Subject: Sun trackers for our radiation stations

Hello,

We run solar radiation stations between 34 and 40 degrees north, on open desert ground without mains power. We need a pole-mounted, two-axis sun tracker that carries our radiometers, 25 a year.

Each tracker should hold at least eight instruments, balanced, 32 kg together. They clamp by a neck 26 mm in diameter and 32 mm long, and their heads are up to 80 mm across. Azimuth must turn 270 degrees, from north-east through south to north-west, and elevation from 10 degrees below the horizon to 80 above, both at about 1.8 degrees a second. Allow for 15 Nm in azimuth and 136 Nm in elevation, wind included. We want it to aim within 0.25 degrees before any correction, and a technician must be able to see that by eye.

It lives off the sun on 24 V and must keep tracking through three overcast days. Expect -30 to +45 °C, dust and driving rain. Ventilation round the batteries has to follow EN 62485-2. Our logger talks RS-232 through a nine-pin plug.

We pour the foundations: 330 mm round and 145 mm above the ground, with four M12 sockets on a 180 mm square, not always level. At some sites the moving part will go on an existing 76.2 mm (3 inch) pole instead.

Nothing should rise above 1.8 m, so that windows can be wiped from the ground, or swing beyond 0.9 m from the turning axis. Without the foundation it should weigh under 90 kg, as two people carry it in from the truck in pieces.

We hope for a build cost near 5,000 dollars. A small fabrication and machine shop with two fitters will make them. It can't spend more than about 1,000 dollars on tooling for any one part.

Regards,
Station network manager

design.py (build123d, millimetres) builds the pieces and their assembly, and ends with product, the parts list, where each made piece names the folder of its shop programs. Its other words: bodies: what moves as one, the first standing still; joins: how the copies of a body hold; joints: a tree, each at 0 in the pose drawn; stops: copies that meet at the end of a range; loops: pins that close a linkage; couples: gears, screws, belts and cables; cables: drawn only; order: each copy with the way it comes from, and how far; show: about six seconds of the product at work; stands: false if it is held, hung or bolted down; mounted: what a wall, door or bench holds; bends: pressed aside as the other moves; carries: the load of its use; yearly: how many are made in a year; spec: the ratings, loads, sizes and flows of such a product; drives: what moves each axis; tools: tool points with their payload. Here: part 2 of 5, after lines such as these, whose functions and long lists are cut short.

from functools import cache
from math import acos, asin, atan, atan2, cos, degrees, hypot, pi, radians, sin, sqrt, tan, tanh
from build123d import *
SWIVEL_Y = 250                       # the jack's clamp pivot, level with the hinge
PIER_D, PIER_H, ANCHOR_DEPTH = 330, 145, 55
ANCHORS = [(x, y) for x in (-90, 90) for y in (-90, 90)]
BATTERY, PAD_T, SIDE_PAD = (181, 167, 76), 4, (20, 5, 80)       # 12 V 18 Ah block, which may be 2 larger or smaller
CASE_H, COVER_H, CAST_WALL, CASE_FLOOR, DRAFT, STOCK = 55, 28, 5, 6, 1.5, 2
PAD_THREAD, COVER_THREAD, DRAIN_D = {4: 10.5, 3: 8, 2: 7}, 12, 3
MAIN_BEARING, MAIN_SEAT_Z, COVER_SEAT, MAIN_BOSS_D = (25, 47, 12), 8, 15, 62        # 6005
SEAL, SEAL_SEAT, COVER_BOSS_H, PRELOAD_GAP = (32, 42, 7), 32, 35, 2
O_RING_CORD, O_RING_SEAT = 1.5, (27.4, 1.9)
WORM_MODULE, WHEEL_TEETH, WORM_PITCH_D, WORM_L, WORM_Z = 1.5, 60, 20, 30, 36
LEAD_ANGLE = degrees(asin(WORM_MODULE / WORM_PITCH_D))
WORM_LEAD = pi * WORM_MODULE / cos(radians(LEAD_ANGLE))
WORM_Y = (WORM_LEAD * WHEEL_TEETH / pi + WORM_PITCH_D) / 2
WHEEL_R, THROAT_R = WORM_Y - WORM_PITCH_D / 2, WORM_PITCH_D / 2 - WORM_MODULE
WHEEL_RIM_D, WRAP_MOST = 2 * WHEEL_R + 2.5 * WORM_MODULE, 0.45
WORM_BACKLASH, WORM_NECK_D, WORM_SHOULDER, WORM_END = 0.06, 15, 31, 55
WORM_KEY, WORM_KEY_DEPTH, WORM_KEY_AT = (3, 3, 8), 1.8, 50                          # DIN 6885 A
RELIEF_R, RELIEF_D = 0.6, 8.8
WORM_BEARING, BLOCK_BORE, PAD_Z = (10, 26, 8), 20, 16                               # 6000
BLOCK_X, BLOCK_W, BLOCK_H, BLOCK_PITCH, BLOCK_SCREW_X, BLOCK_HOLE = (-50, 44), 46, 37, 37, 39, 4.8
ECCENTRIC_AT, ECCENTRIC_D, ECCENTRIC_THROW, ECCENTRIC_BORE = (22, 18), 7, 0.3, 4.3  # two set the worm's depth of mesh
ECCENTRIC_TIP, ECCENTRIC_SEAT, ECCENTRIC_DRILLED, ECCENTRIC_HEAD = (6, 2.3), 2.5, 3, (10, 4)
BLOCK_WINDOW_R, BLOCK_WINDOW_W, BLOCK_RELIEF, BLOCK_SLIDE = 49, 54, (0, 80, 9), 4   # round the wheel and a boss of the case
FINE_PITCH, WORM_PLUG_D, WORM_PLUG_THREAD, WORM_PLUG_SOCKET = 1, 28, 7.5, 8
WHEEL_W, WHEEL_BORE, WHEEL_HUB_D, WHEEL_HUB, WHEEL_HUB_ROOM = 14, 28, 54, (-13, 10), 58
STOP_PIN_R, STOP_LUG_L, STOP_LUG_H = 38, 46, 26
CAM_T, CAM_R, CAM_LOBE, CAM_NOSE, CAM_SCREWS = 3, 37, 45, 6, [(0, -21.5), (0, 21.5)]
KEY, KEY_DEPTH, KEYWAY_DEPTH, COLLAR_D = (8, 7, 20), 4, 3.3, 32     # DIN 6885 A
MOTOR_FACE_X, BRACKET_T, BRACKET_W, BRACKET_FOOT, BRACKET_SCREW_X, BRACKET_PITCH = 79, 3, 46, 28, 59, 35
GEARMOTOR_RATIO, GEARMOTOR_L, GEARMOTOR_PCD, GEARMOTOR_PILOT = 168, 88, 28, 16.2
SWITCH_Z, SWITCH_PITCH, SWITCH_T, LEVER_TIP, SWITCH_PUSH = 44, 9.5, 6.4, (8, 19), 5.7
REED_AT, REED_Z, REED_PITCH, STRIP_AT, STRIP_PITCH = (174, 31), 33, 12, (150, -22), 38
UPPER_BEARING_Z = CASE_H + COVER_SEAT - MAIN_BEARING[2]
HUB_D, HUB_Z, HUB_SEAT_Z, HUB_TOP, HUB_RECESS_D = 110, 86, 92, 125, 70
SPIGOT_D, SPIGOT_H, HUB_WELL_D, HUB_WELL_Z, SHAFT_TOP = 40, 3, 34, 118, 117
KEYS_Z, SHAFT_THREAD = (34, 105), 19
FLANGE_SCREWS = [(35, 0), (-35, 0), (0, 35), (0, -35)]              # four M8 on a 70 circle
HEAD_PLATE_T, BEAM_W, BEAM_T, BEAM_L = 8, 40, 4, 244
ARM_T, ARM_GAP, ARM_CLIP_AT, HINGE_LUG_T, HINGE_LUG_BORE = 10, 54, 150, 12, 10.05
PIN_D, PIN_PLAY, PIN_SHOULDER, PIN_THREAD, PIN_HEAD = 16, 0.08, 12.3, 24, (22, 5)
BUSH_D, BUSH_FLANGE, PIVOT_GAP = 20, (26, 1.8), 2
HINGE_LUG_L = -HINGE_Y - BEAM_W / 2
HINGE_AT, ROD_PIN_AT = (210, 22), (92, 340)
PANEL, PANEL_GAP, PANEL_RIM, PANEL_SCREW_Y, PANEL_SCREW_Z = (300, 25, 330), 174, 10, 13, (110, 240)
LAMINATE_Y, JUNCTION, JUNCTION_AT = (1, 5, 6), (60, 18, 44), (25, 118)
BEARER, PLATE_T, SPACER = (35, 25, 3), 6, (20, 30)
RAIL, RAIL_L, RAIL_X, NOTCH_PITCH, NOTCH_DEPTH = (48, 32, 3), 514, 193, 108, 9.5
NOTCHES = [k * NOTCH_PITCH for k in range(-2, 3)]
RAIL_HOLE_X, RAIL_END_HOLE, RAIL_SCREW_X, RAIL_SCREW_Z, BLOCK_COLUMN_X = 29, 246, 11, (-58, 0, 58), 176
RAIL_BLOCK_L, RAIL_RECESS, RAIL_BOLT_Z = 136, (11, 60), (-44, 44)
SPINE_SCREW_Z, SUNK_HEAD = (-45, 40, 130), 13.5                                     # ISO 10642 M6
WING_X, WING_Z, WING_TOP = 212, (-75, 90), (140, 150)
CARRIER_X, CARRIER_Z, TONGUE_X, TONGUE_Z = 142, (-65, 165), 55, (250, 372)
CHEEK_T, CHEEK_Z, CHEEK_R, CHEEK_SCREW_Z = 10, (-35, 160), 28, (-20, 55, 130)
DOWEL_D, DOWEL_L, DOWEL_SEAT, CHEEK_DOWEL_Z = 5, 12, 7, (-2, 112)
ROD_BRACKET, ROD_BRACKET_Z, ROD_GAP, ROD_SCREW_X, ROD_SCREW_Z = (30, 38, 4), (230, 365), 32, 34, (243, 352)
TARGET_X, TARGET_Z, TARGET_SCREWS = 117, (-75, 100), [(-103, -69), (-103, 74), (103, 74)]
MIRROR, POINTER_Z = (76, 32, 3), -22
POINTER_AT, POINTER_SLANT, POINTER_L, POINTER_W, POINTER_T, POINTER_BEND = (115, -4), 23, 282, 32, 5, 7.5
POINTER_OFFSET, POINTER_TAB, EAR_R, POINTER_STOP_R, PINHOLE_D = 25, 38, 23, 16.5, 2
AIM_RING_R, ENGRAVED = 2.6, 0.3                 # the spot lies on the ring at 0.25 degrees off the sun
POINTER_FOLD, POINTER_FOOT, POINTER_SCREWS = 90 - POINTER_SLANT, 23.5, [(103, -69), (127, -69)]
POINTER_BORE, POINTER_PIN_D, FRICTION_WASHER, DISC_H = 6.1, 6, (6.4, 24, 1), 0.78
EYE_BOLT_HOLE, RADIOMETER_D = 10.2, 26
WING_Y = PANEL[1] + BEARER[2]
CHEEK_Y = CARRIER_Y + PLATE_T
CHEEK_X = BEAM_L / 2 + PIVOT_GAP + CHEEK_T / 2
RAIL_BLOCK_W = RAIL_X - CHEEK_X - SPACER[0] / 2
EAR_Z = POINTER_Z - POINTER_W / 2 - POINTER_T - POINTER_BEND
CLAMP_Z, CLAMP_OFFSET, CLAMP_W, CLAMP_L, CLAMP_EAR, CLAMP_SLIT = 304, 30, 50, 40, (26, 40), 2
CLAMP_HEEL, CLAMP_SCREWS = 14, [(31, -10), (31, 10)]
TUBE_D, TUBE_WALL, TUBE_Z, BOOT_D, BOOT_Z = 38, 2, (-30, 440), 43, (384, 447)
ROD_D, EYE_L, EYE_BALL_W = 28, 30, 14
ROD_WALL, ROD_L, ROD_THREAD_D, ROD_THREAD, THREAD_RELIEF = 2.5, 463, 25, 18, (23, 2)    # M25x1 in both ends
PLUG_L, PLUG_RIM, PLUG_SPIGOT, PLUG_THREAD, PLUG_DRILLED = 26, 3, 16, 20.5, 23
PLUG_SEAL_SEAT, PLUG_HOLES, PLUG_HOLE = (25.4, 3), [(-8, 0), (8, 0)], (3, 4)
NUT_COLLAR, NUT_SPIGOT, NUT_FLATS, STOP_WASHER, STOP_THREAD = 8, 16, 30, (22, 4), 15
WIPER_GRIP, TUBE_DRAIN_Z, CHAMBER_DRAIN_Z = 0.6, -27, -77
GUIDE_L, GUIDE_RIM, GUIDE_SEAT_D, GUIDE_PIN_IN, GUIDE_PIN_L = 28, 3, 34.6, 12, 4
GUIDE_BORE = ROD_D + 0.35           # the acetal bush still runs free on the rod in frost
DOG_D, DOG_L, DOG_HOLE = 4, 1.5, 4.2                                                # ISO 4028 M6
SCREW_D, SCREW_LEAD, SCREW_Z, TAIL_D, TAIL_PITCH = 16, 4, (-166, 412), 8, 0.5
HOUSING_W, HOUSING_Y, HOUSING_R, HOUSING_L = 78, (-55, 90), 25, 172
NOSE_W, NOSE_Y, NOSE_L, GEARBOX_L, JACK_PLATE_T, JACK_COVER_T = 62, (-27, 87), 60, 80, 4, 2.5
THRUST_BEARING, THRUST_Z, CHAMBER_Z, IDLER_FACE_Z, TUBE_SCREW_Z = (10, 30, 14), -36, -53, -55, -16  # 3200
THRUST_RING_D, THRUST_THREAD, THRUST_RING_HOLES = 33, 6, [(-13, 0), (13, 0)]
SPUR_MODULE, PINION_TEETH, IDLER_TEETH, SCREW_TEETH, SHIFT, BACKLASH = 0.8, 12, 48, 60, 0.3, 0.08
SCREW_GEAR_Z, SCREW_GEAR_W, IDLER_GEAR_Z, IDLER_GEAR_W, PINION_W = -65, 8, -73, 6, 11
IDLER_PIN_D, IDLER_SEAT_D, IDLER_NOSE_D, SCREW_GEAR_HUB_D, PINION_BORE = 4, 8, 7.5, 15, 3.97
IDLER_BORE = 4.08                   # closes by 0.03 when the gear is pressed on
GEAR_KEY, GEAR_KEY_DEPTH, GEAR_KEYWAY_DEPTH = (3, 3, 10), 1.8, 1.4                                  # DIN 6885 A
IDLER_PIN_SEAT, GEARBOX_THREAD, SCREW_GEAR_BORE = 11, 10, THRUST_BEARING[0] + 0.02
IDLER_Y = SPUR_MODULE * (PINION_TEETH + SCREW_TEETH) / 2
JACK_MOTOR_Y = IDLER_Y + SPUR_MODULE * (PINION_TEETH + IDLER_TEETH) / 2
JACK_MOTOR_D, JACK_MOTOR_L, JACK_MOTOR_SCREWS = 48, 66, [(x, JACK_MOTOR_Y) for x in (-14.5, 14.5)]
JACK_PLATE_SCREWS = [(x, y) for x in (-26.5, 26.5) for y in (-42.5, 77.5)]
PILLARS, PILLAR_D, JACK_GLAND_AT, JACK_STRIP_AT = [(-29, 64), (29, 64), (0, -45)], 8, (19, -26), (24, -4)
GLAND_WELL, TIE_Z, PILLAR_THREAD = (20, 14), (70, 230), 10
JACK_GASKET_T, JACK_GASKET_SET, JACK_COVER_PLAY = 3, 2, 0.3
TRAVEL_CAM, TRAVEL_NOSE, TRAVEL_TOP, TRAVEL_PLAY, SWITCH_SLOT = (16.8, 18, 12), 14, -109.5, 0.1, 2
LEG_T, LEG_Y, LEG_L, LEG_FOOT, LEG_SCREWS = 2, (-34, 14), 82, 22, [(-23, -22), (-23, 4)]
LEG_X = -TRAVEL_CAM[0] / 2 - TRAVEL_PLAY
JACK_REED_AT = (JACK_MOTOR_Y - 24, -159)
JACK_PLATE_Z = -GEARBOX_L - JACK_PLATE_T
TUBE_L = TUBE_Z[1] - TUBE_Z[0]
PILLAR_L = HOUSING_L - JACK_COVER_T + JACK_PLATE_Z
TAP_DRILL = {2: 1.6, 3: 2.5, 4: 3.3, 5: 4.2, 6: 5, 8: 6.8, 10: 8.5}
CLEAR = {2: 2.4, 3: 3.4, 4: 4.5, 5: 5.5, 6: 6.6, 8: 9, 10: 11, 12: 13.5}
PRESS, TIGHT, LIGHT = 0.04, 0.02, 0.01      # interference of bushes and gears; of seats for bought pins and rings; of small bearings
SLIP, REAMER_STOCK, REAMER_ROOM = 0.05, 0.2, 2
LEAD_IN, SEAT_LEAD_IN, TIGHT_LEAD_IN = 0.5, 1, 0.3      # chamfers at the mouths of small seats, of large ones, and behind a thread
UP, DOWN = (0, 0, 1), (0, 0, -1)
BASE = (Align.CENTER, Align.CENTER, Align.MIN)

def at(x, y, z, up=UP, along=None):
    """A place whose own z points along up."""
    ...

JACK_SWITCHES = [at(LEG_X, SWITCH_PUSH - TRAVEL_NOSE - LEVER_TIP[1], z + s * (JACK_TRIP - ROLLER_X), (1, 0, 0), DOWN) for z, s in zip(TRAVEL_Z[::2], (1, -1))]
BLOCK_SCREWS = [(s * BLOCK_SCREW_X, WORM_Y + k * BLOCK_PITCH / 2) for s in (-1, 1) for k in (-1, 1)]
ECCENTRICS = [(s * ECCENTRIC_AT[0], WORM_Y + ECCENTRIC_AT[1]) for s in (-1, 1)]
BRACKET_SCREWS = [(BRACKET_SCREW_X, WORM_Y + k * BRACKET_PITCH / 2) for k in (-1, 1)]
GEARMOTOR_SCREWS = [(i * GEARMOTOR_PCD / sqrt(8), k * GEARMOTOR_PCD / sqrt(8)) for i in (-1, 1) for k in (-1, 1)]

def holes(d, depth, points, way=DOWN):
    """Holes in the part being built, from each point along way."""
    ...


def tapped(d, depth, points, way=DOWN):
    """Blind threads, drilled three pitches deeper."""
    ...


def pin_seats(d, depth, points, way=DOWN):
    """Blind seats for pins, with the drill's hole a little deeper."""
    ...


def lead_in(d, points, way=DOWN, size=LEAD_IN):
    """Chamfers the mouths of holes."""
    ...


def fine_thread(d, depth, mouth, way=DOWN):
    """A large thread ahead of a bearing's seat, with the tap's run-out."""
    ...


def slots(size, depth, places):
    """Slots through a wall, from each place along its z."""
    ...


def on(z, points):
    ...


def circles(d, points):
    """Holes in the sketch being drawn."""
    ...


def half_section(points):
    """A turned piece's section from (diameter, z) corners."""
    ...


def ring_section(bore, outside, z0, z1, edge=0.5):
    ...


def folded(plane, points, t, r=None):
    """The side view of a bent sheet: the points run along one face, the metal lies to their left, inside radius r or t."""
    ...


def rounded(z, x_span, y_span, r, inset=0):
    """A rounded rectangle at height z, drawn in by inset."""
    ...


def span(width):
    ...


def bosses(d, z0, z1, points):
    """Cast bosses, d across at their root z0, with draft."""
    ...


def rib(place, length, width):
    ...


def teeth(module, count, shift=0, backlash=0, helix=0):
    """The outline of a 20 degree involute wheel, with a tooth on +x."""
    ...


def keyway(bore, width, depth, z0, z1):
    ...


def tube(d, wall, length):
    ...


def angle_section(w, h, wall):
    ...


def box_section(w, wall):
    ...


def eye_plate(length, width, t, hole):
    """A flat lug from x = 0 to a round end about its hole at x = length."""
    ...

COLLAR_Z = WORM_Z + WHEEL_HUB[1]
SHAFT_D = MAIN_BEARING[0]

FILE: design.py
SHAFT_PROFILE = [(SHAFT_D - 1, MAIN_SEAT_Z), (SHAFT_D, MAIN_SEAT_Z + 0.5), (SHAFT_D, MAIN_SEAT_Z + MAIN_BEARING[2]), (WHEEL_BORE - 1, MAIN_SEAT_Z + MAIN_BEARING[2]),
                 (WHEEL_BORE - 0.02, MAIN_SEAT_Z + MAIN_BEARING[2] + 0.5), (WHEEL_BORE - 0.02, COLLAR_Z), (COLLAR_D, COLLAR_Z), (COLLAR_D, UPPER_BEARING_Z),
                 (SHAFT_D, UPPER_BEARING_Z), (SHAFT_D, CASE_H + COVER_SEAT), (SHAFT_D - 0.02, CASE_H + COVER_SEAT + 1), (SHAFT_D - 0.02, SHAFT_TOP - 0.5), (SHAFT_D - 1, SHAFT_TOP)]
KEYSEATS = [(d / 2 - KEY_DEPTH, z) for d, z in zip((WHEEL_BORE, SHAFT_D), KEYS_Z)]


@cache
def make_output_shaft():
    with BuildPart() as shaft:
        revolve(half_section([(0, MAIN_SEAT_Z), *SHAFT_PROFILE, (0, SHAFT_TOP)]), Axis.Z)
        for floor, z in KEYSEATS:
            extrude(rib(at(floor, 0, z, (1, 0, 0), UP), KEY[2], KEY[0]), KEY[1], mode=Mode.SUBTRACT)
        tapped(8, SHAFT_THREAD, [(0, 0, SHAFT_TOP)])
    return shaft.part


def wrap(z):
    """How much thicker a tooth is, z off the wheel's middle plane, where the worm curves away; toward the faces it stands off the worm, which lets grease in."""
    r = WORM_PITCH_D / 2 + WORM_MODULE
    return WRAP_MOST * tanh(2 * tan(radians(20)) * (r - sqrt(r**2 - z**2)) / WRAP_MOST)


def wheel_gap(z):
    slope = atan(tan(radians(20)) / cos(radians(LEAD_ANGLE)))

    def flank(r, side):
        roll = acos(WHEEL_R * cos(slope) / r)
        half = (WORM_LEAD / 2 + WORM_BACKLASH - wrap(z)) / 2 / WHEEL_R + tan(roll) - roll - tan(slope) + slope
        return Vector(r, 0, z).rotate(Axis.Z, degrees(side * half + z * tan(radians(LEAD_ANGLE)) / WHEEL_R))

    left, right = ([flank(WHEEL_R + k * WORM_MODULE, side) for k in (-1.25, 0, 1.4)] for side in (1, -1))
    return Wire([Edge.make_line(left[0], right[0]), Edge.make_three_point_arc(*right), Edge.make_line(right[2], left[2]), Edge.make_three_point_arc(*left[::-1])])


@cache
def make_worm_wheel():
    """Throated: tips and flanks are hollowed to wrap the worm, so that the teeth bear along a line; built about their middle."""
    gap = Solid.make_loft([wheel_gap(k * (WHEEL_W + 1) / 10) for k in range(-5, 6)])
    with BuildPart() as wheel:
        Cylinder(WHEEL_RIM_D / 2, WHEEL_W)
        Torus(WORM_Y, THROAT_R, mode=Mode.SUBTRACT)
        with PolarLocations(0, WHEEL_TEETH, 180 / WHEEL_TEETH):
            add(gap, mode=Mode.SUBTRACT)
        revolve(half_section(ring_section(WHEEL_BORE - 2, WHEEL_HUB_D, *WHEEL_HUB)), Axis.Z)
        revolve(half_section([(0, WHEEL_HUB[0]), (WHEEL_BORE + 1, WHEEL_HUB[0]), (WHEEL_BORE, WHEEL_HUB[0] + 0.5), (WHEEL_BORE, WHEEL_HUB[1] - 0.5), (WHEEL_BORE + 1, WHEEL_HUB[1]), (0, WHEEL_HUB[1])]), Axis.Z, mode=Mode.SUBTRACT)
        keyway(WHEEL_BORE, KEY[0], KEYWAY_DEPTH, *WHEEL_HUB)
        tapped(4, 9, on(WHEEL_HUB[1], CAM_SCREWS))
        holes(6 - TIGHT, WHEEL_W, [(-STOP_PIN_R, 0, WHEEL_W / 2)])
        holes(4, WHEEL_HUB_D / 2, [(WHEEL_HUB_D / 2, 0, (WHEEL_HUB[0] - WHEEL_W / 2) / 2)], (-1, 0, 0))
    return wheel.part


@cache
def make_azimuth_cam():
    """Its ramps run from the nose to touch the base circle. Of aluminium, like the case, so that the zero stays in summer and winter."""
    nose = [Vector(-CAM_LOBE, y) for y in span(CAM_NOSE)]
    feet = [p.normalized().rotate(Axis.Z, s * degrees(acos(CAM_R / p.length))) * CAM_R for p, s in zip(nose, (1, -1))]
    with BuildPart() as cam:
        with BuildSketch():
            with BuildLine():
                Polyline(feet[0], *nose, feet[1])
                ThreePointArc(feet[1], (CAM_R, 0), feet[0])
            make_face()
            fillet(vertices().group_by(Axis.X)[0], 3)
            circles(COLLAR_D + 1, [(0, 0)])
            circles(CLEAR[4], CAM_SCREWS)
        extrude(amount=CAM_T)
    return cam.part


WORM_D, WORM_ROOT_D, JOURNAL_D = WORM_PITCH_D + 2 * WORM_MODULE, WORM_PITCH_D - 2.5 * WORM_MODULE, WORM_BEARING[0]
WORM_TAIL = WORM_SHOULDER + WORM_BEARING[2] + 2
WORM_GROOVE = WORM_LEAD / 2 - 2.5 * WORM_MODULE * tan(radians(20))
WORM_KEYSEAT = at(0, WORM_KEY_DEPTH - JOURNAL_D / 2, WORM_KEY_AT, (0, -1, 0), UP)


def worm_profile(stock=0):
    """From the tail to the driven end; stock is what the grinder takes off the journals."""
    d = JOURNAL_D + 2 * stock
    half = [(WORM_D, WORM_L / 2 - 2), (WORM_NECK_D, WORM_L / 2 + 2), (WORM_NECK_D, WORM_SHOULDER), (d, WORM_SHOULDER)]
    return [(d - 1, -WORM_TAIL), (d, 0.5 - WORM_TAIL), *[(a, -z) for a, z in half[::-1]], *half, (d, WORM_END - 0.5), (d - 1, WORM_END)]


@cache
def make_worm():
    """Case-hardened, with a relief at each shoulder. The journals are ground, and the flanks polished."""
    rise = (WORM_D - WORM_ROOT_D) / 2 + 0.3
    low, high = WORM_GROOVE / 2, WORM_GROOVE / 2 + rise * tan(radians(20))
    section = half_section([(WORM_ROOT_D, -low), (WORM_ROOT_D + 2 * rise, -high), (WORM_ROOT_D + 2 * rise, high), (WORM_ROOT_D, low)]).face()
    turn = Solid.sweep(section, Wire([Edge.make_helix(WORM_LEAD, WORM_LEAD, WORM_PITCH_D / 2)]), is_frenet=True)
    with BuildPart() as worm:
        revolve(half_section([(0, -WORM_TAIL), *worm_profile(), (0, WORM_END)]), Axis.Z)
        for k in range(-4, 4):
            add(Pos(0, 0, k * WORM_LEAD) * turn, mode=Mode.SUBTRACT)
        with Locations(*[(0, 0, s * (WORM_SHOULDER + RELIEF_R)) for s in (-1, 1)]):
            Torus(RELIEF_D / 2 + RELIEF_R, RELIEF_R, mode=Mode.SUBTRACT)
        extrude(rib(WORM_KEYSEAT, WORM_KEY[2], WORM_KEY[0]), WORM_KEY[1], mode=Mode.SUBTRACT)
    return worm.part


WORM_SEAT_D, WORM_SEAT_X = WORM_BEARING[1] + LIGHT, WORM_SHOULDER + WORM_BEARING[2]
WORM_SEAT_MOUTH = (BLOCK_X[0] + WORM_PLUG_THREAD + 1.5 * FINE_PITCH, WORM_Y, WORM_Z)
PLUG_LOCK_X = BLOCK_X[0] + 4


def block_outline(z):
    with BuildSketch(Plane.XY.offset(z)) as outline:
        with Locations((sum(BLOCK_X) / 2, WORM_Y)):
            Rectangle(BLOCK_X[1] - BLOCK_X[0], BLOCK_W)
        circles(2 * BLOCK_WINDOW_R - 1, [(0, 0)])
        RectangleRounded(BLOCK_WINDOW_W, 2 * BLOCK_WINDOW_R, 9, mode=Mode.SUBTRACT)
        circles(2 * BLOCK_RELIEF[2], [BLOCK_RELIEF[:2]])
    return outline.sketch


@cache
def make_worm_block():
    """One bore holds both of the worm's bearings, between a shoulder and the plug; built about the azimuth axis."""
    tail, along = (BLOCK_X[0], WORM_Y, WORM_Z), (1, 0, 0)
    with BuildPart() as block:
        extrude(block_outline(PAD_Z), BLOCK_H)
        holes(BLOCK_BORE, BLOCK_X[1] - BLOCK_X[0], [tail], along)
        holes(WORM_SEAT_D, WORM_SEAT_X - BLOCK_X[0], [tail], along)
        fine_thread(WORM_PLUG_D, WORM_PLUG_THREAD, tail, along)
        lead_in(WORM_SEAT_D, [WORM_SEAT_MOUTH], along, TIGHT_LEAD_IN)
        holes(4, BLOCK_W / 2, [(PLUG_LOCK_X, WORM_Y, WORM_Z)], (0, 1, 0))
        holes(BLOCK_HOLE, BLOCK_H, on(PAD_Z, BLOCK_SCREWS), UP)
        holes(ECCENTRIC_D, BLOCK_H, on(PAD_Z, ECCENTRICS), UP)
        lead_in(ECCENTRIC_D, on(PAD_Z + BLOCK_H, ECCENTRICS), size=TIGHT_LEAD_IN)
    return block.part


ECCENTRIC_PLAY, ECCENTRIC_BODY = 0.03, BLOCK_H - 0.5
ECCENTRIC_L = BLOCK_H + ECCENTRIC_TIP[1]


@cache
def make_mesh_eccentric():
    """Its head lies on z = 0, the body in the worm block and the tip in the case. The pair is turned together until the mesh has
    its backlash at the wheel's tightest place, with a setting bridge in place of the cover; the screws then lock both."""
    with BuildPart() as sleeve:
        with BuildSketch():
            RegularPolygon(ECCENTRIC_HEAD[0] / 2, 6, major_radius=False)
        extrude(amount=ECCENTRIC_HEAD[1])
        with Locations(at(0, 0, 0, DOWN)):
            Cylinder((ECCENTRIC_D - ECCENTRIC_PLAY) / 2, ECCENTRIC_BODY, align=BASE)
        with Locations(at(ECCENTRIC_THROW, 0, 0, DOWN)):
            Cylinder((ECCENTRIC_TIP[0] - ECCENTRIC_PLAY) / 2, ECCENTRIC_L, align=BASE)
        holes(ECCENTRIC_BORE, ECCENTRIC_L + ECCENTRIC_HEAD[1], [(ECCENTRIC_THROW, 0, ECCENTRIC_HEAD[1])])
    return sleeve.part


WORM_PLUG_L, WORM_PLUG_NOSE = -BLOCK_X[0] - WORM_SEAT_X, 5
WORM_PLUG_SECTION = [(22, 0), (25, 0), (25.6, 0.3), (25.6, WORM_PLUG_NOSE - 1.2), (WORM_PLUG_D, WORM_PLUG_NOSE), (WORM_PLUG_D, WORM_PLUG_L), (7.8, WORM_PLUG_L), (7.8, 3), (22, 3)]


@cache
def make_worm_plug():
    """Bears on the outer ring, is turned in until the worm has no end float, and is locked there by a set screw."""
    with BuildPart() as plug:
        revolve(half_section(WORM_PLUG_SECTION), Axis.Z)
        with BuildSketch():
            RegularPolygon(WORM_PLUG_SOCKET / 2, 6, major_radius=False)
        extrude(amount=WORM_PLUG_L, mode=Mode.SUBTRACT)
    return plug.part


@cache
def make_motor_bracket():
    """The motor's face lies on x = 0, the foot on z = 0; its wide holes let it follow the worm block."""
    high = WORM_Z - PAD_Z
    with BuildPart() as bracket:
        extrude(folded(Plane.XZ, [(-BRACKET_FOOT, 0), (0, 0), (0, high + 19)], BRACKET_T), BRACKET_W / 2, both=True)
        holes(GEARMOTOR_PILOT, BRACKET_T, [(0, 0, high)], (-1, 0, 0))
        holes(CLEAR[3], BRACKET_T, [(0, y, high + z) for y, z in GEARMOTOR_SCREWS], (-1, 0, 0))
        holes(BLOCK_HOLE, BRACKET_T, [(x - MOTOR_FACE_X, y - WORM_Y, 0) for x, y in BRACKET_SCREWS], UP)
    return bracket.part


SLEEVE_BORE = SHAFT_D + 0.02
SLEEVE_SECTION = [(O_RING_SEAT[0], 0), *ring_section(SLEEVE_BORE, SEAL[0], 0, HUB_SEAT_Z - CASE_H - COVER_SEAT)[1:-1], (SLEEVE_BORE, O_RING_SEAT[1]), O_RING_SEAT]
END_WASHER_SECTION = ring_section(8.5, HUB_WELL_D - 2, 0, 4, 0.3)
HUB_SECTION = [(HUB_RECESS_D, HUB_Z), (HUB_D - 2, HUB_Z), (HUB_D, HUB_Z + 1), (HUB_D, HUB_TOP - 1), (HUB_D - 2, HUB_TOP), (SPIGOT_D, HUB_TOP), (SPIGOT_D, HUB_TOP + SPIGOT_H - 0.5),
               (SPIGOT_D - 1, HUB_TOP + SPIGOT_H), (HUB_WELL_D, HUB_TOP + SPIGOT_H), (HUB_WELL_D, HUB_WELL_Z), (SHAFT_D, HUB_WELL_Z), (SHAFT_D, HUB_SEAT_Z + 0.5), (SHAFT_D + 1, HUB_SEAT_Z), (HUB_RECESS_D, HUB_SEAT_Z)]


def turned(section):
    with BuildPart() as piece:
        revolve(half_section(section), Axis.Z)
    return piece.part


@cache
def make_seal_sleeve():
    return turned(SLEEVE_SECTION)


@cache
def make_end_washer():
    return turned(END_WASHER_SECTION)


@cache
def make_hub():
    """Its rim is the rain skirt over the cover's boss."""
    with BuildPart() as hub:
        revolve(half_section(HUB_SECTION), Axis.Z)
        keyway(SHAFT_D, KEY[0], KEYWAY_DEPTH, HUB_SEAT_Z, HUB_WELL_Z)
        tapped(8, 20, on(HUB_TOP, FLANGE_SCREWS))
    return hub.part


# ---------------------------------------------------------------- head
@cache
def make_head_plate():
    with BuildPart() as plate:
        with BuildSketch():
            Circle(HUB_D / 2)
            circles(SPIGOT_D + 0.3, [(0, 0)])
            circles(CLEAR[8], FLANGE_SCREWS)
        extrude(amount=HEAD_PLATE_T)
    return plate.part


@cache
def make_head_beam():
    with BuildPart() as beam:
        extrude(box_section(BEAM_W, BEAM_T), BEAM_L / 2, both=True)
        holes(CLEAR[8], BEAM_T, on(-BEAM_W / 2, FLANGE_SCREWS[:2]), UP)
        holes(15, BEAM_T, on(BEAM_W / 2, FLANGE_SCREWS[:2]))
    return beam.part


@cache
def make_rear_arm():
    with BuildPart() as arm:
        add(eye_plate(SWIVEL_Y - BEAM_W / 2, BEAM_W, ARM_T, BUSH_D))
        holes(5, ARM_T, [(ARM_CLIP_AT, 0, 0)], UP)
        for z, way in ((0, UP), (ARM_T, DOWN)):
            lead_in(BUSH_D, [(SWIVEL_Y - BEAM_W / 2, 0, z)], way)
    return arm.part


@cache
def make_hinge_lug():
    """Its outer face, the upper one here, is milled after welding: the pivot pin's shoulder stands on it."""
    return eye_plate(HINGE_LUG_L, BEAM_W, HINGE_LUG_T, HINGE_LUG_BORE)


PIN_PROFILE = [(8, -PIN_THREAD), (10, 1 - PIN_THREAD), (10, -2.5), (7.8, -2.5), (7.8, 0), (PIN_D - PIN_PLAY - 0.6, 0), (PIN_D - PIN_PLAY, 0.3), (PIN_D - PIN_PLAY, PIN_SHOULDER)]
BUSH_SECTION = [(PIN_D + 0.6, 0), (BUSH_FLANGE[0], 0), (BUSH_FLANGE[0], BUSH_FLANGE[1]), (BUSH_D + PRESS, BUSH_FLANGE[1]), (BUSH_D + PRESS, BUSH_FLANGE[1] + ARM_T - 0.5),
                (BUSH_D - 1, BUSH_FLANGE[1] + ARM_T), (PIN_D, BUSH_FLANGE[1] + ARM_T), (PIN_D, 0.3)]


@cache
def make_pivot_pin():
    """A shouldered pin with an M10 tail; the shoulder seats on z = 0."""
    with BuildPart() as pin:
        revolve(half_section([(0, -PIN_THREAD), *PIN_PROFILE, (0, PIN_SHOULDER)]), Axis.Z)
        with BuildSketch(Plane.XY.offset(PIN_SHOULDER)):
            RegularPolygon(PIN_HEAD[0] / 2, 6, major_radius=False)
        extrude(amount=PIN_HEAD[1])
    return pin.part


@cache
def make_pivot_bush():
    return turned(BUSH_SECTION)


# ---------------------------------------------------------------- tilting frame; plates are drawn as seen from the sun
CHEEK_SCREWS = [(s * CHEEK_X, z) for s in (-1, 1) for z in CHEEK_SCREW_Z]
CHEEK_DOWELS = [(s * CHEEK_X, z) for s in (-1, 1) for z in CHEEK_DOWEL_Z]
RAIL_SCREWS = [(s * (RAIL_X + RAIL_SCREW_X), z) for s in (-1, 1) for z in RAIL_SCREW_Z]
ROD_SCREWS = [(s * ROD_SCREW_X, z) for s in (-1, 1) for z in ROD_SCREW_Z]
SPINE_SCREWS = [(s * ROD_SCREW_X, z) for s in (-1, 1) for z in SPINE_SCREW_Z]
RAIL_BLOCK_SCREWS = [(s * BLOCK_COLUMN_X, z) for s in (-1, 1) for z in RAIL_SCREW_Z]
RAIL_BOLT_Y = (RAIL[1] - SPACER[1]) / 2     # the rail's middle, behind that of the bars
CHEEK_EYE = Vector(HINGE_AT[0] - CHEEK_Y, HINGE_AT[1])


def mirrored(points):
    return [*points, *[(-x, y) for x, y in points[::-1]]]


@cache
def make_wing_plate():
    with BuildPart() as plate:
        with BuildSketch():
            Polygon(*mirrored([(WING_X, WING_Z[0]), (WING_X, WING_Z[1]), WING_TOP]), align=None)
            fillet(vertices(), 3)
            circles(CLEAR[6], CHEEK_SCREWS + SPINE_SCREWS)
            circles(CLEAR[5], RAIL_SCREWS + RAIL_BLOCK_SCREWS)
            circles(4, TARGET_SCREWS + POINTER_SCREWS)
        extrude(amount=PLATE_T)
        lead_in(CLEAR[6], on(PLATE_T, SPINE_SCREWS), size=(SUNK_HEAD - CLEAR[6]) / 2)
    return plate.part


@cache
def make_carrier():
    with BuildPart() as plate:
        with BuildSketch():
            Polygon(*mirrored([(CARRIER_X, CARRIER_Z[0]), (CARRIER_X, CARRIER_Z[1]), (TONGUE_X, TONGUE_Z[0]), (TONGUE_X, TONGUE_Z[1])]), align=None)
            fillet(vertices(), 6)
            circles(CLEAR[6], CHEEK_SCREWS + SPINE_SCREWS + ROD_SCREWS)
            circles(DOWEL_D + SLIP, CHEEK_DOWELS)
        extrude(amount=PLATE_T)
        lead_in(DOWEL_D + SLIP, on(0, CHEEK_DOWELS), UP)
    return plate.part


def frame_bar(top, screws):
    """Lies between wing plate and carrier, from the carrier's lower edge up."""
    with BuildPart() as bar:
        with BuildSketch(Plane.XY.offset(CARRIER_Z[0])):
            Rectangle(*SPACER)
        extrude(amount=top - CARRIER_Z[0])
        holes(CLEAR[6], SPACER[1], [(0, -SPACER[1] / 2, z) for z in screws], (0, 1, 0))
    return bar.part


@cache
def make_spacer_bar():
    with BuildPart() as bar:
        add(frame_bar(WING_TOP[1], CHEEK_SCREW_Z))
        holes(6, SPACER[0], [(SPACER[0] / 2, RAIL_BOLT_Y, z) for z in RAIL_BOLT_Z], (-1, 0, 0))
    return bar.part


@cache
def make_spine_bar():
    """Two carry the jack's pull from the rod brackets down into both plates."""
    return frame_bar(ROD_BRACKET_Z[1], SPINE_SCREW_Z + ROD_SCREW_Z)


@cache
def make_rail_block():
    """Behind the wing plate, from the spacer bar at x = 0 to the rail's web; the recess is for a U-bolt's nuts."""
    with BuildPart() as block:
        Box(RAIL_BLOCK_W, SPACER[1], RAIL_BLOCK_L, align=(Align.MIN, Align.CENTER, Align.CENTER))
        with Locations((RAIL_BLOCK_W, 0, 0)):
            Box(RAIL_RECESS[0], SPACER[1], RAIL_RECESS[1], align=(Align.MAX, Align.CENTER, Align.CENTER), mode=Mode.SUBTRACT)
        holes(CLEAR[6], RAIL_BLOCK_W, [(0, RAIL_BOLT_Y, z) for z in RAIL_BOLT_Z], (1, 0, 0))
        tapped(5, 12, [(BLOCK_COLUMN_X - RAIL_X + RAIL_BLOCK_W, -SPACER[1] / 2, z) for z in RAIL_SCREW_Z], (0, 1, 0))
    return block.part


def cheek_outline(foot=0):
    eye, heels = CHEEK_EYE, [Vector(24, z) for z in CHEEK_Z]
    touch = [eye + (p - eye).normalized().rotate(Axis.Z, s * degrees(acos(CHEEK_R / (p - eye).length))) * CHEEK_R for p, s in zip(heels, (1, -1))]
    with BuildSketch() as outline:
        with BuildLine():
            Polyline(touch[1], heels[1], (foot, CHEEK_Z[1]), (foot, CHEEK_Z[0]), heels[0], touch[0])
            ThreePointArc(touch[0], eye + Vector(CHEEK_R, 0), touch[1])
        make_face()
    return outline.sketch


CHEEK_THREAD = 17
FOOT_THREADS, FOOT_DOWELS = ([(0, z, CHEEK_T / 2) for z in row] for row in (CHEEK_SCREW_Z, CHEEK_DOWEL_Z))


@cache
def make_cheek():
    """Its milled foot lies on x = 0, and y runs up the frame. Once both cheeks are dowelled and screwed down, their bushes are reamed in line."""
    eye = CHEEK_EYE
    with BuildPart() as cheek:
        extrude(cheek_outline(), CHEEK_T, dir=UP)
        holes(BUSH_D, CHEEK_T, [(eye.X, eye.Y, 0)], UP)
        tapped(6, CHEEK_THREAD, FOOT_THREADS, (1, 0, 0))
        pin_seats(DOWEL_D - TIGHT, DOWEL_SEAT, FOOT_DOWELS, (1, 0, 0))
        lead_in(DOWEL_D - TIGHT, FOOT_DOWELS, (1, 0, 0))
        for z, way in ((0, UP), (CHEEK_T, DOWN)):
            lead_in(BUSH_D, [(eye.X, eye.Y, z)], way)
    return cheek.part


BEARER_SCREW_X = PANEL[0] / 2 + BEARER[2] - CHEEK_X


@cache
def make_panel_bearer():
    """Drilled to suit either side."""
    with BuildPart() as bearer:
        extrude(angle_section(*BEARER), RAIL_L / 2, both=True)
        holes(CLEAR[6], BEARER[2], [(BEARER_SCREW_X, 0, s * z) for s in (-1, 1) for z in CHEEK_SCREW_Z], (0, 1, 0))
        holes(CLEAR[4], BEARER[2], [(PANEL[0] / 2 + BEARER[2] - x, 0, s * z) for s in (-1, 1) for x, z in POINTER_SCREWS[1:]], (0, 1, 0))
        holes(CLEAR[5], BEARER[2], [(0, WING_Y - PANEL_SCREW_Y, s * z) for s in (-1, 1) for z in PANEL_SCREW_Z], (1, 0, 0))
    return bearer.part


@cache
def make_instrument_rail():
    """A channel on its back; five V notches in both flanges cradle the instruments' tubes."""
    h, w, t = RAIL
    with BuildPart() as rail:
        with BuildSketch(Plane.YZ):
            Rectangle(w, h, align=(Align.CENTER, Align.MIN))
            with Locations((0, t)):
                Rectangle(w - 2 * t, h, align=(Align.CENTER, Align.MIN), mode=Mode.SUBTRACT)
        extrude(amount=RAIL_L / 2, both=True)
        with BuildSketch(Plane.XZ):
            with Locations(*[(x, h) for x in NOTCHES]):
                RegularPolygon(NOTCH_DEPTH, 4)
        extrude(amount=w, both=True, mode=Mode.SUBTRACT)
        holes(CLEAR[5], t, [(x + s * (RADIOMETER_D + 5) / 2, 0, 0) for x in NOTCHES for s in (-1, 1)], UP)
        holes(CLEAR[6], w, [(x + NOTCH_PITCH / 2, -w / 2, RAIL_HOLE_X) for x in NOTCHES[:-1]], (0, 1, 0))
        holes(CLEAR[6], w, [(s * RAIL_END_HOLE, -w / 2, RAIL_HOLE_X) for s in (-1, 1)], (0, 1, 0))
        holes(CLEAR[5], t, [(x, -w / 2, RAIL_SCREW_X) for x in RAIL_SCREW_Z], (0, 1, 0))
        holes(CLEAR[6], t, [(x, 0, 0) for x in RAIL_BOLT_Z], UP)
    return rail.part


ROD_BRACKET_MID = sum(ROD_BRACKET_Z) / 2


@cache
def make_rod_bracket():
    """Drilled to suit either side."""
    with BuildPart() as bracket:
        extrude(angle_section(*ROD_BRACKET), (ROD_BRACKET_Z[1] - ROD_BRACKET_Z[0]) / 2, both=True)
        holes(CLEAR[6], ROD_BRACKET[2], [(ROD_SCREW_X - ROD_GAP / 2, 0, z - ROD_BRACKET_MID) for z in ROD_SCREW_Z], (0, 1, 0))
        holes(EYE_BOLT_HOLE, ROD_BRACKET[2], [(0, ROD_PIN_AT[0] - CHEEK_Y, s * (ROD_PIN_AT[1] - ROD_BRACKET_MID)) for s in (-1, 1)], (1, 0, 0))
    return bracket.part


EYE_SPACER_SECTION = ring_section(EYE_BOLT_HOLE, 14, 0, (ROD_GAP - EYE_BALL_W) / 2, 0.3)


@cache
def make_eye_spacer():
    return turned(EYE_SPACER_SECTION)


@cache
def make_target_plate():
    """Dark, so that the pointer's spot shows against it."""
    with BuildPart() as plate:
        extrude(rounded(0, (-TARGET_X, TARGET_X), TARGET_Z, 3), BEARER[2])
        holes(CLEAR[4], BEARER[2], on(0, TARGET_SCREWS + POINTER_SCREWS[:1]), UP)
    return plate.part


@cache
def make_pointer_bracket():
    """The pivot is its z axis, and its ear's top lies on z = 0."""
    back = PANEL[1] - POINTER_AT[1]
    with BuildPart() as bracket:
        extrude(folded(Plane.YZ, [(back, -POINTER_FOOT), (back, 0), (-EAR_R - 3, 0)], POINTER_T, POINTER_BEND), EAR_R + 3, both=True)
        fillet(bracket.edges().filter_by(Axis.Z).group_by(Axis.Y)[0], 12)
        holes(6, POINTER_T, [(0, 0, 0)])
        holes(POINTER_PIN_D - TIGHT, POINTER_T, [(-POINTER_STOP_R, 0, 0)])
        holes(CLEAR[4], POINTER_T, [(x - POINTER_AT[0], back, z - EAR_Z + 1) for x, z in POINTER_SCREWS], (0, -1, 0))
    return bracket.part

@cache
def make_pointer():
    """The bar runs toward -y from its ear, which lies on z = 0; the tab at its end holds the pinhole over the mirror's middle.
    The mirror throws the spot back onto the tab, where a ring is engraved round the pinhole."""
    t, r = POINTER_T, POINTER_BEND
    tip = Vector(POINTER_OFFSET, -POINTER_L)
    tab = Vector(-1, 0).rotate(Axis.Z, POINTER_SLANT)
    middle = POINTER_AT[0] + tip.rotate(Axis.Z, -POINTER_SLANT).X
    pinhole, back = tip + tab * middle + Vector(0, 0, t + r + POINTER_W / 2), tab.rotate(Axis.Z, -90)
    with BuildPart() as pointer:
        extrude(folded(Plane.XY.offset(t + r), [tuple(tip + tab * POINTER_TAB), tuple(tip), (POINTER_OFFSET, EAR_R)], t, r), POINTER_W)
        extrude(folded(Plane.XZ, [(0, 0), (POINTER_OFFSET, 0), (POINTER_OFFSET, 4 * t)], t, r), EAR_R, both=True)
        with BuildSketch():
            Circle(EAR_R)
            split(bisect_by=Plane.YZ, keep=Keep.BOTTOM)
        extrude(amount=t)
        holes(POINTER_BORE, t, [(0, 0, 0)], UP)
        with BuildSketch():
            with BuildLine(mode=Mode.PRIVATE) as track:
                CenterArc((0, 0), POINTER_STOP_R, 180 + POINTER_SLANT, POINTER_FOLD)
            SlotArc(track.wire(), POINTER_PIN_D + 0.1)
        extrude(amount=t, mode=Mode.SUBTRACT)
        holes(PINHOLE_D, t, [tuple(pinhole)], tuple(back))
        with BuildSketch(Plane(pinhole + back * t, z_dir=back)):
            Circle(AIM_RING_R + ENGRAVED / 2)
            Circle(AIM_RING_R - ENGRAVED / 2, mode=Mode.SUBTRACT)
        extrude(amount=-ENGRAVED, mode=Mode.SUBTRACT)
    return pointer.part


# ---------------------------------------------------------------- jack
def clamp_outline():
    with BuildSketch() as outline:
        Circle(CLAMP_W / 2)
        Rectangle(CLAMP_W, CLAMP_OFFSET + CLAMP_HEEL, align=(Align.CENTER, Align.MAX))
        Rectangle(*CLAMP_EAR, align=(Align.CENTER, Align.MIN))
        fillet(vertices().filter_by_position(Axis.Y, 10, 30), 9)
        fillet(vertices().group_by(Axis.Y)[0], 5)
        fillet(vertices().group_by(Axis.Y)[-1], 2)
    return outline.sketch


@cache
def make_jack_clamp():
    """A slit collar on the tube's axis, with the swivel's thread in its heel."""
    ear_w, ear_y = CLAMP_EAR
    with BuildPart() as clamp:
        with BuildSketch():
            add(clamp_outline())
            Circle(TUBE_D / 2, mode=Mode.SUBTRACT)
            Rectangle(CLAMP_SLIT, ear_y, align=(Align.CENTER, Align.MIN), mode=Mode.SUBTRACT)
        extrude(amount=CLAMP_L / 2, both=True)
        for z, way in zip(span(CLAMP_L), (UP, DOWN)):
            lead_in(TUBE_D, [(0, 0, z)], way)
        holes(10, CLAMP_W, [(CLAMP_W / 2, -CLAMP_OFFSET, 0)], (-1, 0, 0))
        holes(CLEAR[5], ear_w, [(0, y, z) for y, z in CLAMP_SCREWS], (1, 0, 0))
        holes(5, ear_w, [(0, y, z) for y, z in CLAMP_SCREWS], (-1, 0, 0))
    return clamp.part


def guide_pin_holes(d, z):
    holes(d, TUBE_D, [(TUBE_D / 2, 0, z)], (-1, 0, 0))
    holes(d, TUBE_D, [(0, TUBE_D / 2, z)], (0, -1, 0))


@cache
def make_jack_tube():
    """Bored at its top for the guide bush, which four pins hold; its faced foot stands on a shoulder in the gearbox, whose dog points enter the two holes.
    The third hole, underneath, drains it and lets it breathe."""
    with BuildPart() as jack_tube:
        add(tube(TUBE_D, TUBE_WALL, TUBE_L))
        holes(GUIDE_SEAT_D, GUIDE_L, [(0, 0, TUBE_L)])
        guide_pin_holes(4 - TIGHT, TUBE_L - GUIDE_PIN_IN)
        holes(DOG_HOLE, TUBE_D, [(TUBE_D / 2, 0, TUBE_SCREW_Z - TUBE_Z[0])], (-1, 0, 0))
        holes(DRAIN_D, TUBE_D / 2, [(0, 0, TUBE_DRAIN_Z - TUBE_Z[0])], (0, -1, 0))
    return jack_tube.part


@cache
def make_jack_rod():
    """Faced, bored and threaded at both ends: the nut is screwed into its foot and the plug into its top, each to its shoulder."""
    with BuildPart() as rod:
        add(tube(ROD_D, ROD_WALL, ROD_L))
        fine_thread(ROD_THREAD_D, ROD_THREAD, (0, 0, 0), UP)
        lead_in(ROD_THREAD_D, [(0, 0, 0)], UP, TIGHT_LEAD_IN)
        fine_thread(ROD_THREAD_D, ROD_THREAD, (0, 0, ROD_L))
        holes(*PLUG_SEAL_SEAT, [(0, 0, ROD_L)])
        lead_in(PLUG_SEAL_SEAT[0], [(0, 0, ROD_L)], size=TIGHT_LEAD_IN)
    return rod.part


def rod_spigot(length):
    """A thread for the rod's end, from its tip to the shoulder at z = 0, with a relief."""
    floor, width = THREAD_RELIEF
    return [(ROD_THREAD_D - 1.6, -length), (ROD_THREAD_D, 0.8 - length), (ROD_THREAD_D, -width), (floor, -width), (floor, 0)]


ROD_BORE, TUBE_BORE = ROD_D - 2 * ROD_WALL, TUBE_D - 2 * TUBE_WALL
PLUG_NOSE = [(ROD_BORE - 2, PLUG_RIM - PLUG_L), (ROD_BORE - 1, PLUG_RIM - PLUG_L + LEAD_IN), (ROD_BORE - 1, -PLUG_SPIGOT)]
PLUG_PROFILE = [*PLUG_NOSE, *rod_spigot(PLUG_SPIGOT), (ROD_D, 0), (ROD_D, PLUG_RIM - 1), (ROD_D - 2, PLUG_RIM)]
STOP_WASHER_SECTION = [(CLEAR[6], 0), (STOP_WASHER[0], 0), (STOP_WASHER[0], STOP_WASHER[1] - LEAD_IN), (STOP_WASHER[0] - 2 * LEAD_IN, STOP_WASHER[1]),
                       (SUNK_HEAD, STOP_WASHER[1]), (CLEAR[6], STOP_WASHER[1] - (SUNK_HEAD - CLEAR[6]) / 2)]
GUIDE_SECTION = [(GUIDE_BORE + 1, 0), (GUIDE_SEAT_D - 1.1, 0), (GUIDE_SEAT_D - 0.1, 0.5), (GUIDE_SEAT_D - 0.1, GUIDE_L - GUIDE_RIM), (TUBE_D, GUIDE_L - GUIDE_RIM), (TUBE_D, GUIDE_L), (GUIDE_BORE, GUIDE_L), (GUIDE_BORE, 0.5)]


@cache
def make_rod_plug():
    """Its shoulder lies on z = 0. The rod end's thread is blind and an O-ring lies in the relief, so no water gets into the rod; a pin spanner drives it."""
    top = (0, 0, PLUG_RIM)
    with BuildPart() as plug:
        revolve(half_section([(0, PLUG_RIM - PLUG_L), *PLUG_PROFILE, (0, PLUG_RIM)]), Axis.Z)
        holes(10, PLUG_THREAD, [top])
        holes(TAP_DRILL[10], PLUG_DRILLED, [top])
        holes(*PLUG_HOLE, on(PLUG_RIM, PLUG_HOLES))
    return plug.part


@cache
def make_stop_washer():
    """On the lead screw's end: the nut meets it with all of its thread still engaged."""
    return turned(STOP_WASHER_SECTION)


@cache
def make_guide_bush():
    with BuildPart() as bush:
        revolve(half_section(GUIDE_SECTION), Axis.Z)
        guide_pin_holes(DOG_HOLE, GUIDE_L - GUIDE_RIM - GUIDE_PIN_IN)
    return bush.part


THRUST_RING_L, THRUST_RING_NOSE = TUBE_Z[0] - THRUST_Z, 1.8
THRUST_RING_SECTION = [(25, 0), (THRUST_RING_D - 1.6, 0), (THRUST_RING_D - 1.6, 1), (THRUST_RING_D, THRUST_RING_NOSE), (THRUST_RING_D, THRUST_RING_L), (20, THRUST_RING_L), (20, 0.5), (25, 0.5)]
THRUST_SEAT_MOUTH = (0, 0, TUBE_Z[0] - THRUST_THREAD - 1.5 * FINE_PITCH)


@cache
def make_thrust_ring():
    """A pin spanner screws it down on the thrust bearing's outer ring."""
    with BuildPart() as ring:
        revolve(half_section(THRUST_RING_SECTION), Axis.Z)
        holes(3, THRUST_RING_L, on(THRUST_RING_L, THRUST_RING_HOLES))
    return ring.part


def housing_outline(z, inset=0):
    return rounded(z, span(HOUSING_W), HOUSING_Y, HOUSING_R, inset)


def nose_outline(z, inset=0):
    """The gearbox's section where it tapers to the tube."""
    part = -z / NOSE_L
    lean = (GEARBOX_L - NOSE_L) * tan(radians(DRAFT))
    width = NOSE_W + (HOUSING_W - 2 * lean - NOSE_W) * part
    ends = [a + (b + s * lean - a) * part for a, b, s in zip(NOSE_Y, HOUSING_Y, (1, -1))]
    return rounded(z, span(width), ends, HOUSING_R - lean, inset)


@cache
def gearbox_casting(stock):
    rim = -GEARBOX_L - stock
    lean = stock * tan(radians(DRAFT))
    with BuildPart() as casting:
        skin = loft([housing_outline(rim, -lean), nose_outline(-NOSE_L), nose_outline(stock)], ruled=True)
        loft([housing_outline(rim, CAST_WALL - lean), nose_outline(-NOSE_L, CAST_WALL), nose_outline(CHAMBER_Z, CAST_WALL)], ruled=True, mode=Mode.SUBTRACT)
        fillet(casting.edges().filter_by_position(Axis.Z, CHAMBER_Z - 0.1, CHAMBER_Z + 0.1), 2)
        loft([rounded(CHAMBER_Z, span(52), (IDLER_Y + 9, 80), 18), rounded(-6, span(48), (IDLER_Y + 11, 78), 16)], mode=Mode.SUBTRACT)
        fillet(casting.edges().filter_by_position(Axis.Z, -6.1, -5.9), 4)
        bosses(13, CHAMBER_Z + 1, IDLER_FACE_Z - stock, [(0, IDLER_Y)])
        fillet(casting.edges().sort_by_distance((0, IDLER_Y - 6.5, CHAMBER_Z))[0], 1.5)
        for x, y in JACK_PLATE_SCREWS:
            corner = Pos(x, y, rim) * Rot(0, 0, 45 if x * y > 0 else -45) * Pos(4 if x > 0 else -4, 0, 0)
            extrude(rib(corner, 18, 10), CHAMBER_Z + 1 - rim, taper=-DRAFT)
        add(skin, mode=Mode.INTERSECT)
        with Locations((0, 0, CHAMBER_Z)):
            Cone(10.5, 13, STOCK - CHAMBER_Z, align=BASE, mode=Mode.SUBTRACT)
    return casting.part


@cache
def make_jack_gearbox():
    """Two holes in its underside drain the tube's foot and the gear chamber."""
    with BuildPart() as gearbox:
        add(gearbox_casting(0))
        holes(TUBE_D + 0.1, -TUBE_Z[0], [(0, 0, 0)])
        fine_thread(THRUST_RING_D, THRUST_THREAD, (0, 0, TUBE_Z[0]))
        holes(THRUST_BEARING[1] + LIGHT, THRUST_BEARING[2] - THRUST_Z, [(0, 0, 0)])
        lead_in(TUBE_D + 0.1, [(0, 0, 0)], size=SEAT_LEAD_IN)
        lead_in(THRUST_BEARING[1] + LIGHT, [THRUST_SEAT_MOUTH])
        holes(25, -CHAMBER_Z, [(0, 0, 0)])
        holes(6, HOUSING_W, [(HOUSING_W / 2, 0, TUBE_SCREW_Z)], (-1, 0, 0))
        holes(DRAIN_D, HOUSING_W, [(0, 0, z) for z in (TUBE_DRAIN_Z, CHAMBER_DRAIN_Z)], (0, -1, 0))
        pin_seats(IDLER_PIN_D - TIGHT, IDLER_PIN_SEAT, [(0, IDLER_Y, IDLER_FACE_Z)], UP)
        lead_in(IDLER_PIN_D - TIGHT, [(0, IDLER_Y, IDLER_FACE_Z)], UP)
        tapped(4, GEARBOX_THREAD, on(-GEARBOX_L, JACK_PLATE_SCREWS), UP)
    return gearbox.part


JACK_STRIP_SCREWS = [(JACK_STRIP_AT[0], JACK_STRIP_AT[1] + k * STRIP_PITCH / 2) for k in (-1, 1)]


@cache
def make_jack_plate():
    """Its edge is the spigot that the cover's rim goes over."""
    with BuildPart() as plate:
        with BuildSketch():
            add(housing_outline(0, JACK_COVER_T + JACK_COVER_PLAY))
            circles(TAIL_D + 1, [(0, 0)])
            circles(IDLER_PIN_D + SLIP, [(0, IDLER_Y)])
            circles(17.6, [(0, JACK_MOTOR_Y)])
            circles(CLEAR[4], JACK_PLATE_SCREWS + JACK_MOTOR_SCREWS + PILLARS)
            circles(3, LEG_SCREWS + JACK_STRIP_SCREWS)
        extrude(amount=JACK_PLATE_T)
    return plate.part


@cache
def make_jack_gasket():
    with BuildPart() as gasket:
        extrude(housing_outline(0), JACK_GASKET_T)
        extrude(housing_outline(0, JACK_COVER_T + JACK_COVER_PLAY), JACK_GASKET_T, mode=Mode.SUBTRACT)
    return gasket.part


@cache
def make_jack_cover():
    """Its rim lies on z = 0, and the cable gland sits in a well."""
    depth = HOUSING_L - GEARBOX_L - JACK_GASKET_SET
    with BuildPart() as cover:
        extrude(housing_outline(0), -depth)
        fillet(cover.edges().group_by(Axis.Z)[0], 5)
        extrude(housing_outline(0, JACK_COVER_T), JACK_COVER_T - depth, mode=Mode.SUBTRACT)
        fillet(cover.edges().filter_by_position(Axis.Z, JACK_COVER_T - depth - 0.1, JACK_COVER_T - depth + 0.1), JACK_COVER_T)
        chamfer(cover.faces().sort_by(Axis.Z)[-1].inner_wires().edges(), LEAD_IN)
        holes(CLEAR[4], JACK_COVER_T, on(-depth, PILLARS), UP)
        with Locations((*JACK_GLAND_AT, JACK_COVER_T - depth)):
            Cylinder(GLAND_WELL[0] / 2 + JACK_COVER_T, GLAND_WELL[1], align=BASE)
        holes(*GLAND_WELL, on(-depth, [JACK_GLAND_AT]), UP)
        holes(12.4, GLAND_WELL[1] + JACK_COVER_T, on(-depth, [JACK_GLAND_AT]), UP)
        holes(3, 2 * JACK_COVER_T, [(-12, HOUSING_Y[0] + 7, -depth)], UP)  # drain
    return cover.part


@cache
def make_cover_pillar():
    with BuildPart() as pillar:
        Cylinder(PILLAR_D / 2, PILLAR_L, align=BASE)
        tapped(4, PILLAR_THREAD, [(0, 0, 0)], UP)
        tapped(4, PILLAR_THREAD, [(0, 0, PILLAR_L)])
    return pillar.part


SCREW_GEAR_L = THRUST_Z - THRUST_BEARING[2] - SCREW_GEAR_Z
IDLER_Z = (-GEARBOX_L + 0.2, IDLER_GEAR_Z + IDLER_GEAR_W, IDLER_GEAR_Z + IDLER_GEAR_W + PINION_W, IDLER_FACE_Z - 0.2)
IDLER_TAIL = [(IDLER_SEAT_D - 0.8, 0), (IDLER_SEAT_D + PRESS, 0.5), (IDLER_SEAT_D + PRESS, IDLER_Z[1] - IDLER_Z[0])]


@cache
def make_screw_gear():
    with BuildPart() as gear:
        extrude(teeth(SPUR_MODULE, SCREW_TEETH, -SHIFT, BACKLASH), SCREW_GEAR_W)
        Cylinder(SCREW_GEAR_HUB_D / 2, SCREW_GEAR_L, align=BASE)
        holes(SCREW_GEAR_BORE, SCREW_GEAR_L, [(0, 0, 0)], UP)
        keyway(THRUST_BEARING[0], GEAR_KEY[0] + TIGHT, GEAR_KEYWAY_DEPTH, 0, SCREW_GEAR_L)
    return gear.part


@cache
def make_idler_pinion():
    """Runs on a fixed pin, and carries the idler gear on its tail."""
    z = [v - IDLER_Z[0] for v in IDLER_Z]
    with BuildPart() as pinion:
        revolve(half_section([(0, 0), *IDLER_TAIL, (IDLER_NOSE_D, z[1]), (IDLER_NOSE_D, z[3]), (0, z[3])]), Axis.Z)
        extrude(Pos(0, 0, z[1]) * teeth(SPUR_MODULE, PINION_TEETH, SHIFT, BACKLASH), PINION_W)
        holes(IDLER_BORE, z[3], [(0, 0, 0)], UP)
    return pinion.part


@cache
def make_idler_gear():
    with BuildPart() as gear:
        extrude(teeth(SPUR_MODULE, IDLER_TEETH, -SHIFT, BACKLASH), IDLER_GEAR_W)
        holes(IDLER_SEAT_D, IDLER_GEAR_W, [(0, 0, 0)], UP)
    return gear.part


@cache
def make_motor_pinion():
    with BuildPart() as pinion:
        extrude(teeth(SPUR_MODULE, PINION_TEETH, SHIFT, BACKLASH), PINION_W)
        holes(PINION_BORE, PINION_W, [(0, 0, 0)], UP)
    return pinion.part


@cache
def make_travelling_cam():
    """Rides on the screw's tail; its flat on the switch bracket keeps it from turning."""
    w, h, t = TRAVEL_CAM
    with BuildPart() as cam:
        with BuildSketch(Plane.YZ):
            Polygon((h / 2, -t / 2), (h / 2, t / 2), (-h / 2, t / 2), (-TRAVEL_NOSE, 1), (-TRAVEL_NOSE, -1), (-h / 2, -t / 2), align=None)
        extrude(amount=w / 2, both=True)
        holes(TAIL_D, t, [(0, 0, t / 2)])
    return cam.part


@cache
def make_switch_bracket():
    """Its foot lies under z = 0, on the gear plate; the leg carries the reed switch, and both limit switches in slots."""
    reed_y, reed_z = JACK_REED_AT[0], JACK_REED_AT[1] - JACK_PLATE_Z
    with BuildPart() as bracket:
        extrude(folded(Plane.XZ.offset(-LEG_Y[1]), [(LEG_X, -LEG_L), (LEG_X, 0), (LEG_X - LEG_FOOT, 0)], LEG_T), LEG_Y[1] - LEG_Y[0])
        with Locations((LEG_X - LEG_T, LEG_Y[1], -LEG_L)):
            Box(LEG_T, reed_y + 11 - LEG_Y[1], 2 * (LEG_L + reed_z), align=(Align.MIN, Align.MIN, Align.MIN))
        holes(CLEAR[3], LEG_T, on(0, LEG_SCREWS))
        slots((CLEAR[2] + SWITCH_SLOT, CLEAR[2]), LEG_T, [Pos(0, 0, -JACK_PLATE_Z) * s * Pos(x, 0, -LEG_T) for s in JACK_SWITCHES for x in span(SWITCH_PITCH)])
        holes(3, LEG_T, [(LEG_X, reed_y + k * REED_PITCH / 2, reed_z) for k in (-1, 1)], (-1, 0, 0))
    return bracket.part


# ---------------------------------------------------------------- bought units
@cache
def make_pier():
    """A footing poured in the ground; only what stands above it is drawn"""
    with BuildPart() as pier:
        Cylinder(PIER_D / 2, PIER_H, align=BASE)
        fillet(pier.edges().sort_by(Axis.Z)[-1], 10)
        holes(12, ANCHOR_DEPTH + 3, on(PIER_H, ANCHORS))
    return pier.part


@cache
def make_panel_frame():
    w, t, h = PANEL
    with BuildPart() as frame:
        Box(w, t, h, align=(Align.CENTER, Align.MIN, Align.CENTER))
        Box(w - 2 * PANEL_RIM, t, h - 2 * PANEL_RIM, align=(Align.CENTER, Align.MIN, Align.CENTER), mode=Mode.SUBTRACT)
        for x, y, z in PANEL_HOLES:
            holes(5, PANEL_RIM, [(x, y, z)], (-x / abs(x), 0, 0))
    return frame.part


PANEL_HOLES = [(i * PANEL[0] / 2, PANEL_SCREW_Y, k * (z - (PANEL_GAP + PANEL[2]) / 2)) for i in (-1, 1) for k in (-1, 1) for z in PANEL_SCREW_Z]


def panel_layer(front, back, inset=1.5):
    with BuildPart() as layer:
        with Locations((0, (front + back) / 2, 0)):
            Box(PANEL[0] - 2 * (PANEL_RIM + inset), back - front, PANEL[2] - 2 * (PANEL_RIM + inset))
    return layer.part


@cache
def make_panel_seal():
    with BuildPart() as seal:
        add(panel_layer(*LAMINATE_Y[::2], 0))
        add(panel_layer(*LAMINATE_Y[::2]), mode=Mode.SUBTRACT)
    return seal.part


@cache
def make_panel_laminate():
    """Glass over a row of thin-film strips, drawn as one sheet"""
    return panel_layer(*LAMINATE_Y[:2])


@cache
def make_panel_backsheet():
    return panel_layer(*LAMINATE_Y[1:])


@cache
def make_junction_box():
    with BuildPart() as box:
        Box(*JUNCTION, align=(Align.CENTER, Align.MIN, Align.CENTER))
        fillet(box.edges().filter_by(Axis.Y), 4)
    return box.part


@cache
def make_radiometer():
    """A normal-incidence pyrheliometer; z = 0 is the rail's front flange, and the sun is toward +z."""
    with BuildPart() as meter:
        revolve(half_section([(0, -86), (48, -86), (54, -83), (54, -RAIL[1]), (RADIOMETER_D, -RAIL[1]), (RADIOMETER_D, 0), (56, 0), (56, 16), (RADIOMETER_D, 20), (RADIOMETER_D, 106),
                              (80, 106), (80, 112), (34, 112), (34, 115), (20, 115), (20, 111), (0, 111)]), Axis.Z)
        with Locations((0, 0, 112)):
            with PolarLocations(29, 3, 20):
                Cylinder(3.5, 2.5, align=BASE)
        holes(2, 6, [(0, 33, 112)])
    return meter.part


@cache
def make_mirror():
    with BuildPart() as glass:
        Box(*MIRROR, align=BASE)
    return glass.part


@cache
def make_level():
    return turned([(0, 0), (30, 0), (30, 10), (28, 11), (22, 11), (22, 9), (0, 10)])


@cache
def make_battery():
    """Both posts are drawn on the centre line"""
    with BuildPart() as battery:
        Box(*BATTERY, align=(Align.CENTER, Align.MIN, Align.MIN))
        fillet(battery.edges().filter_by(Axis.X), 3)
        with Locations(*[(s * 78, BATTERY[1], BATTERY[2] / 2) for s in (-1, 1)]):
            Box(26, 26, 26, mode=Mode.SUBTRACT)
            with Locations((0, -8, 0)):
                Box(12, 12, 2)
    return battery.part
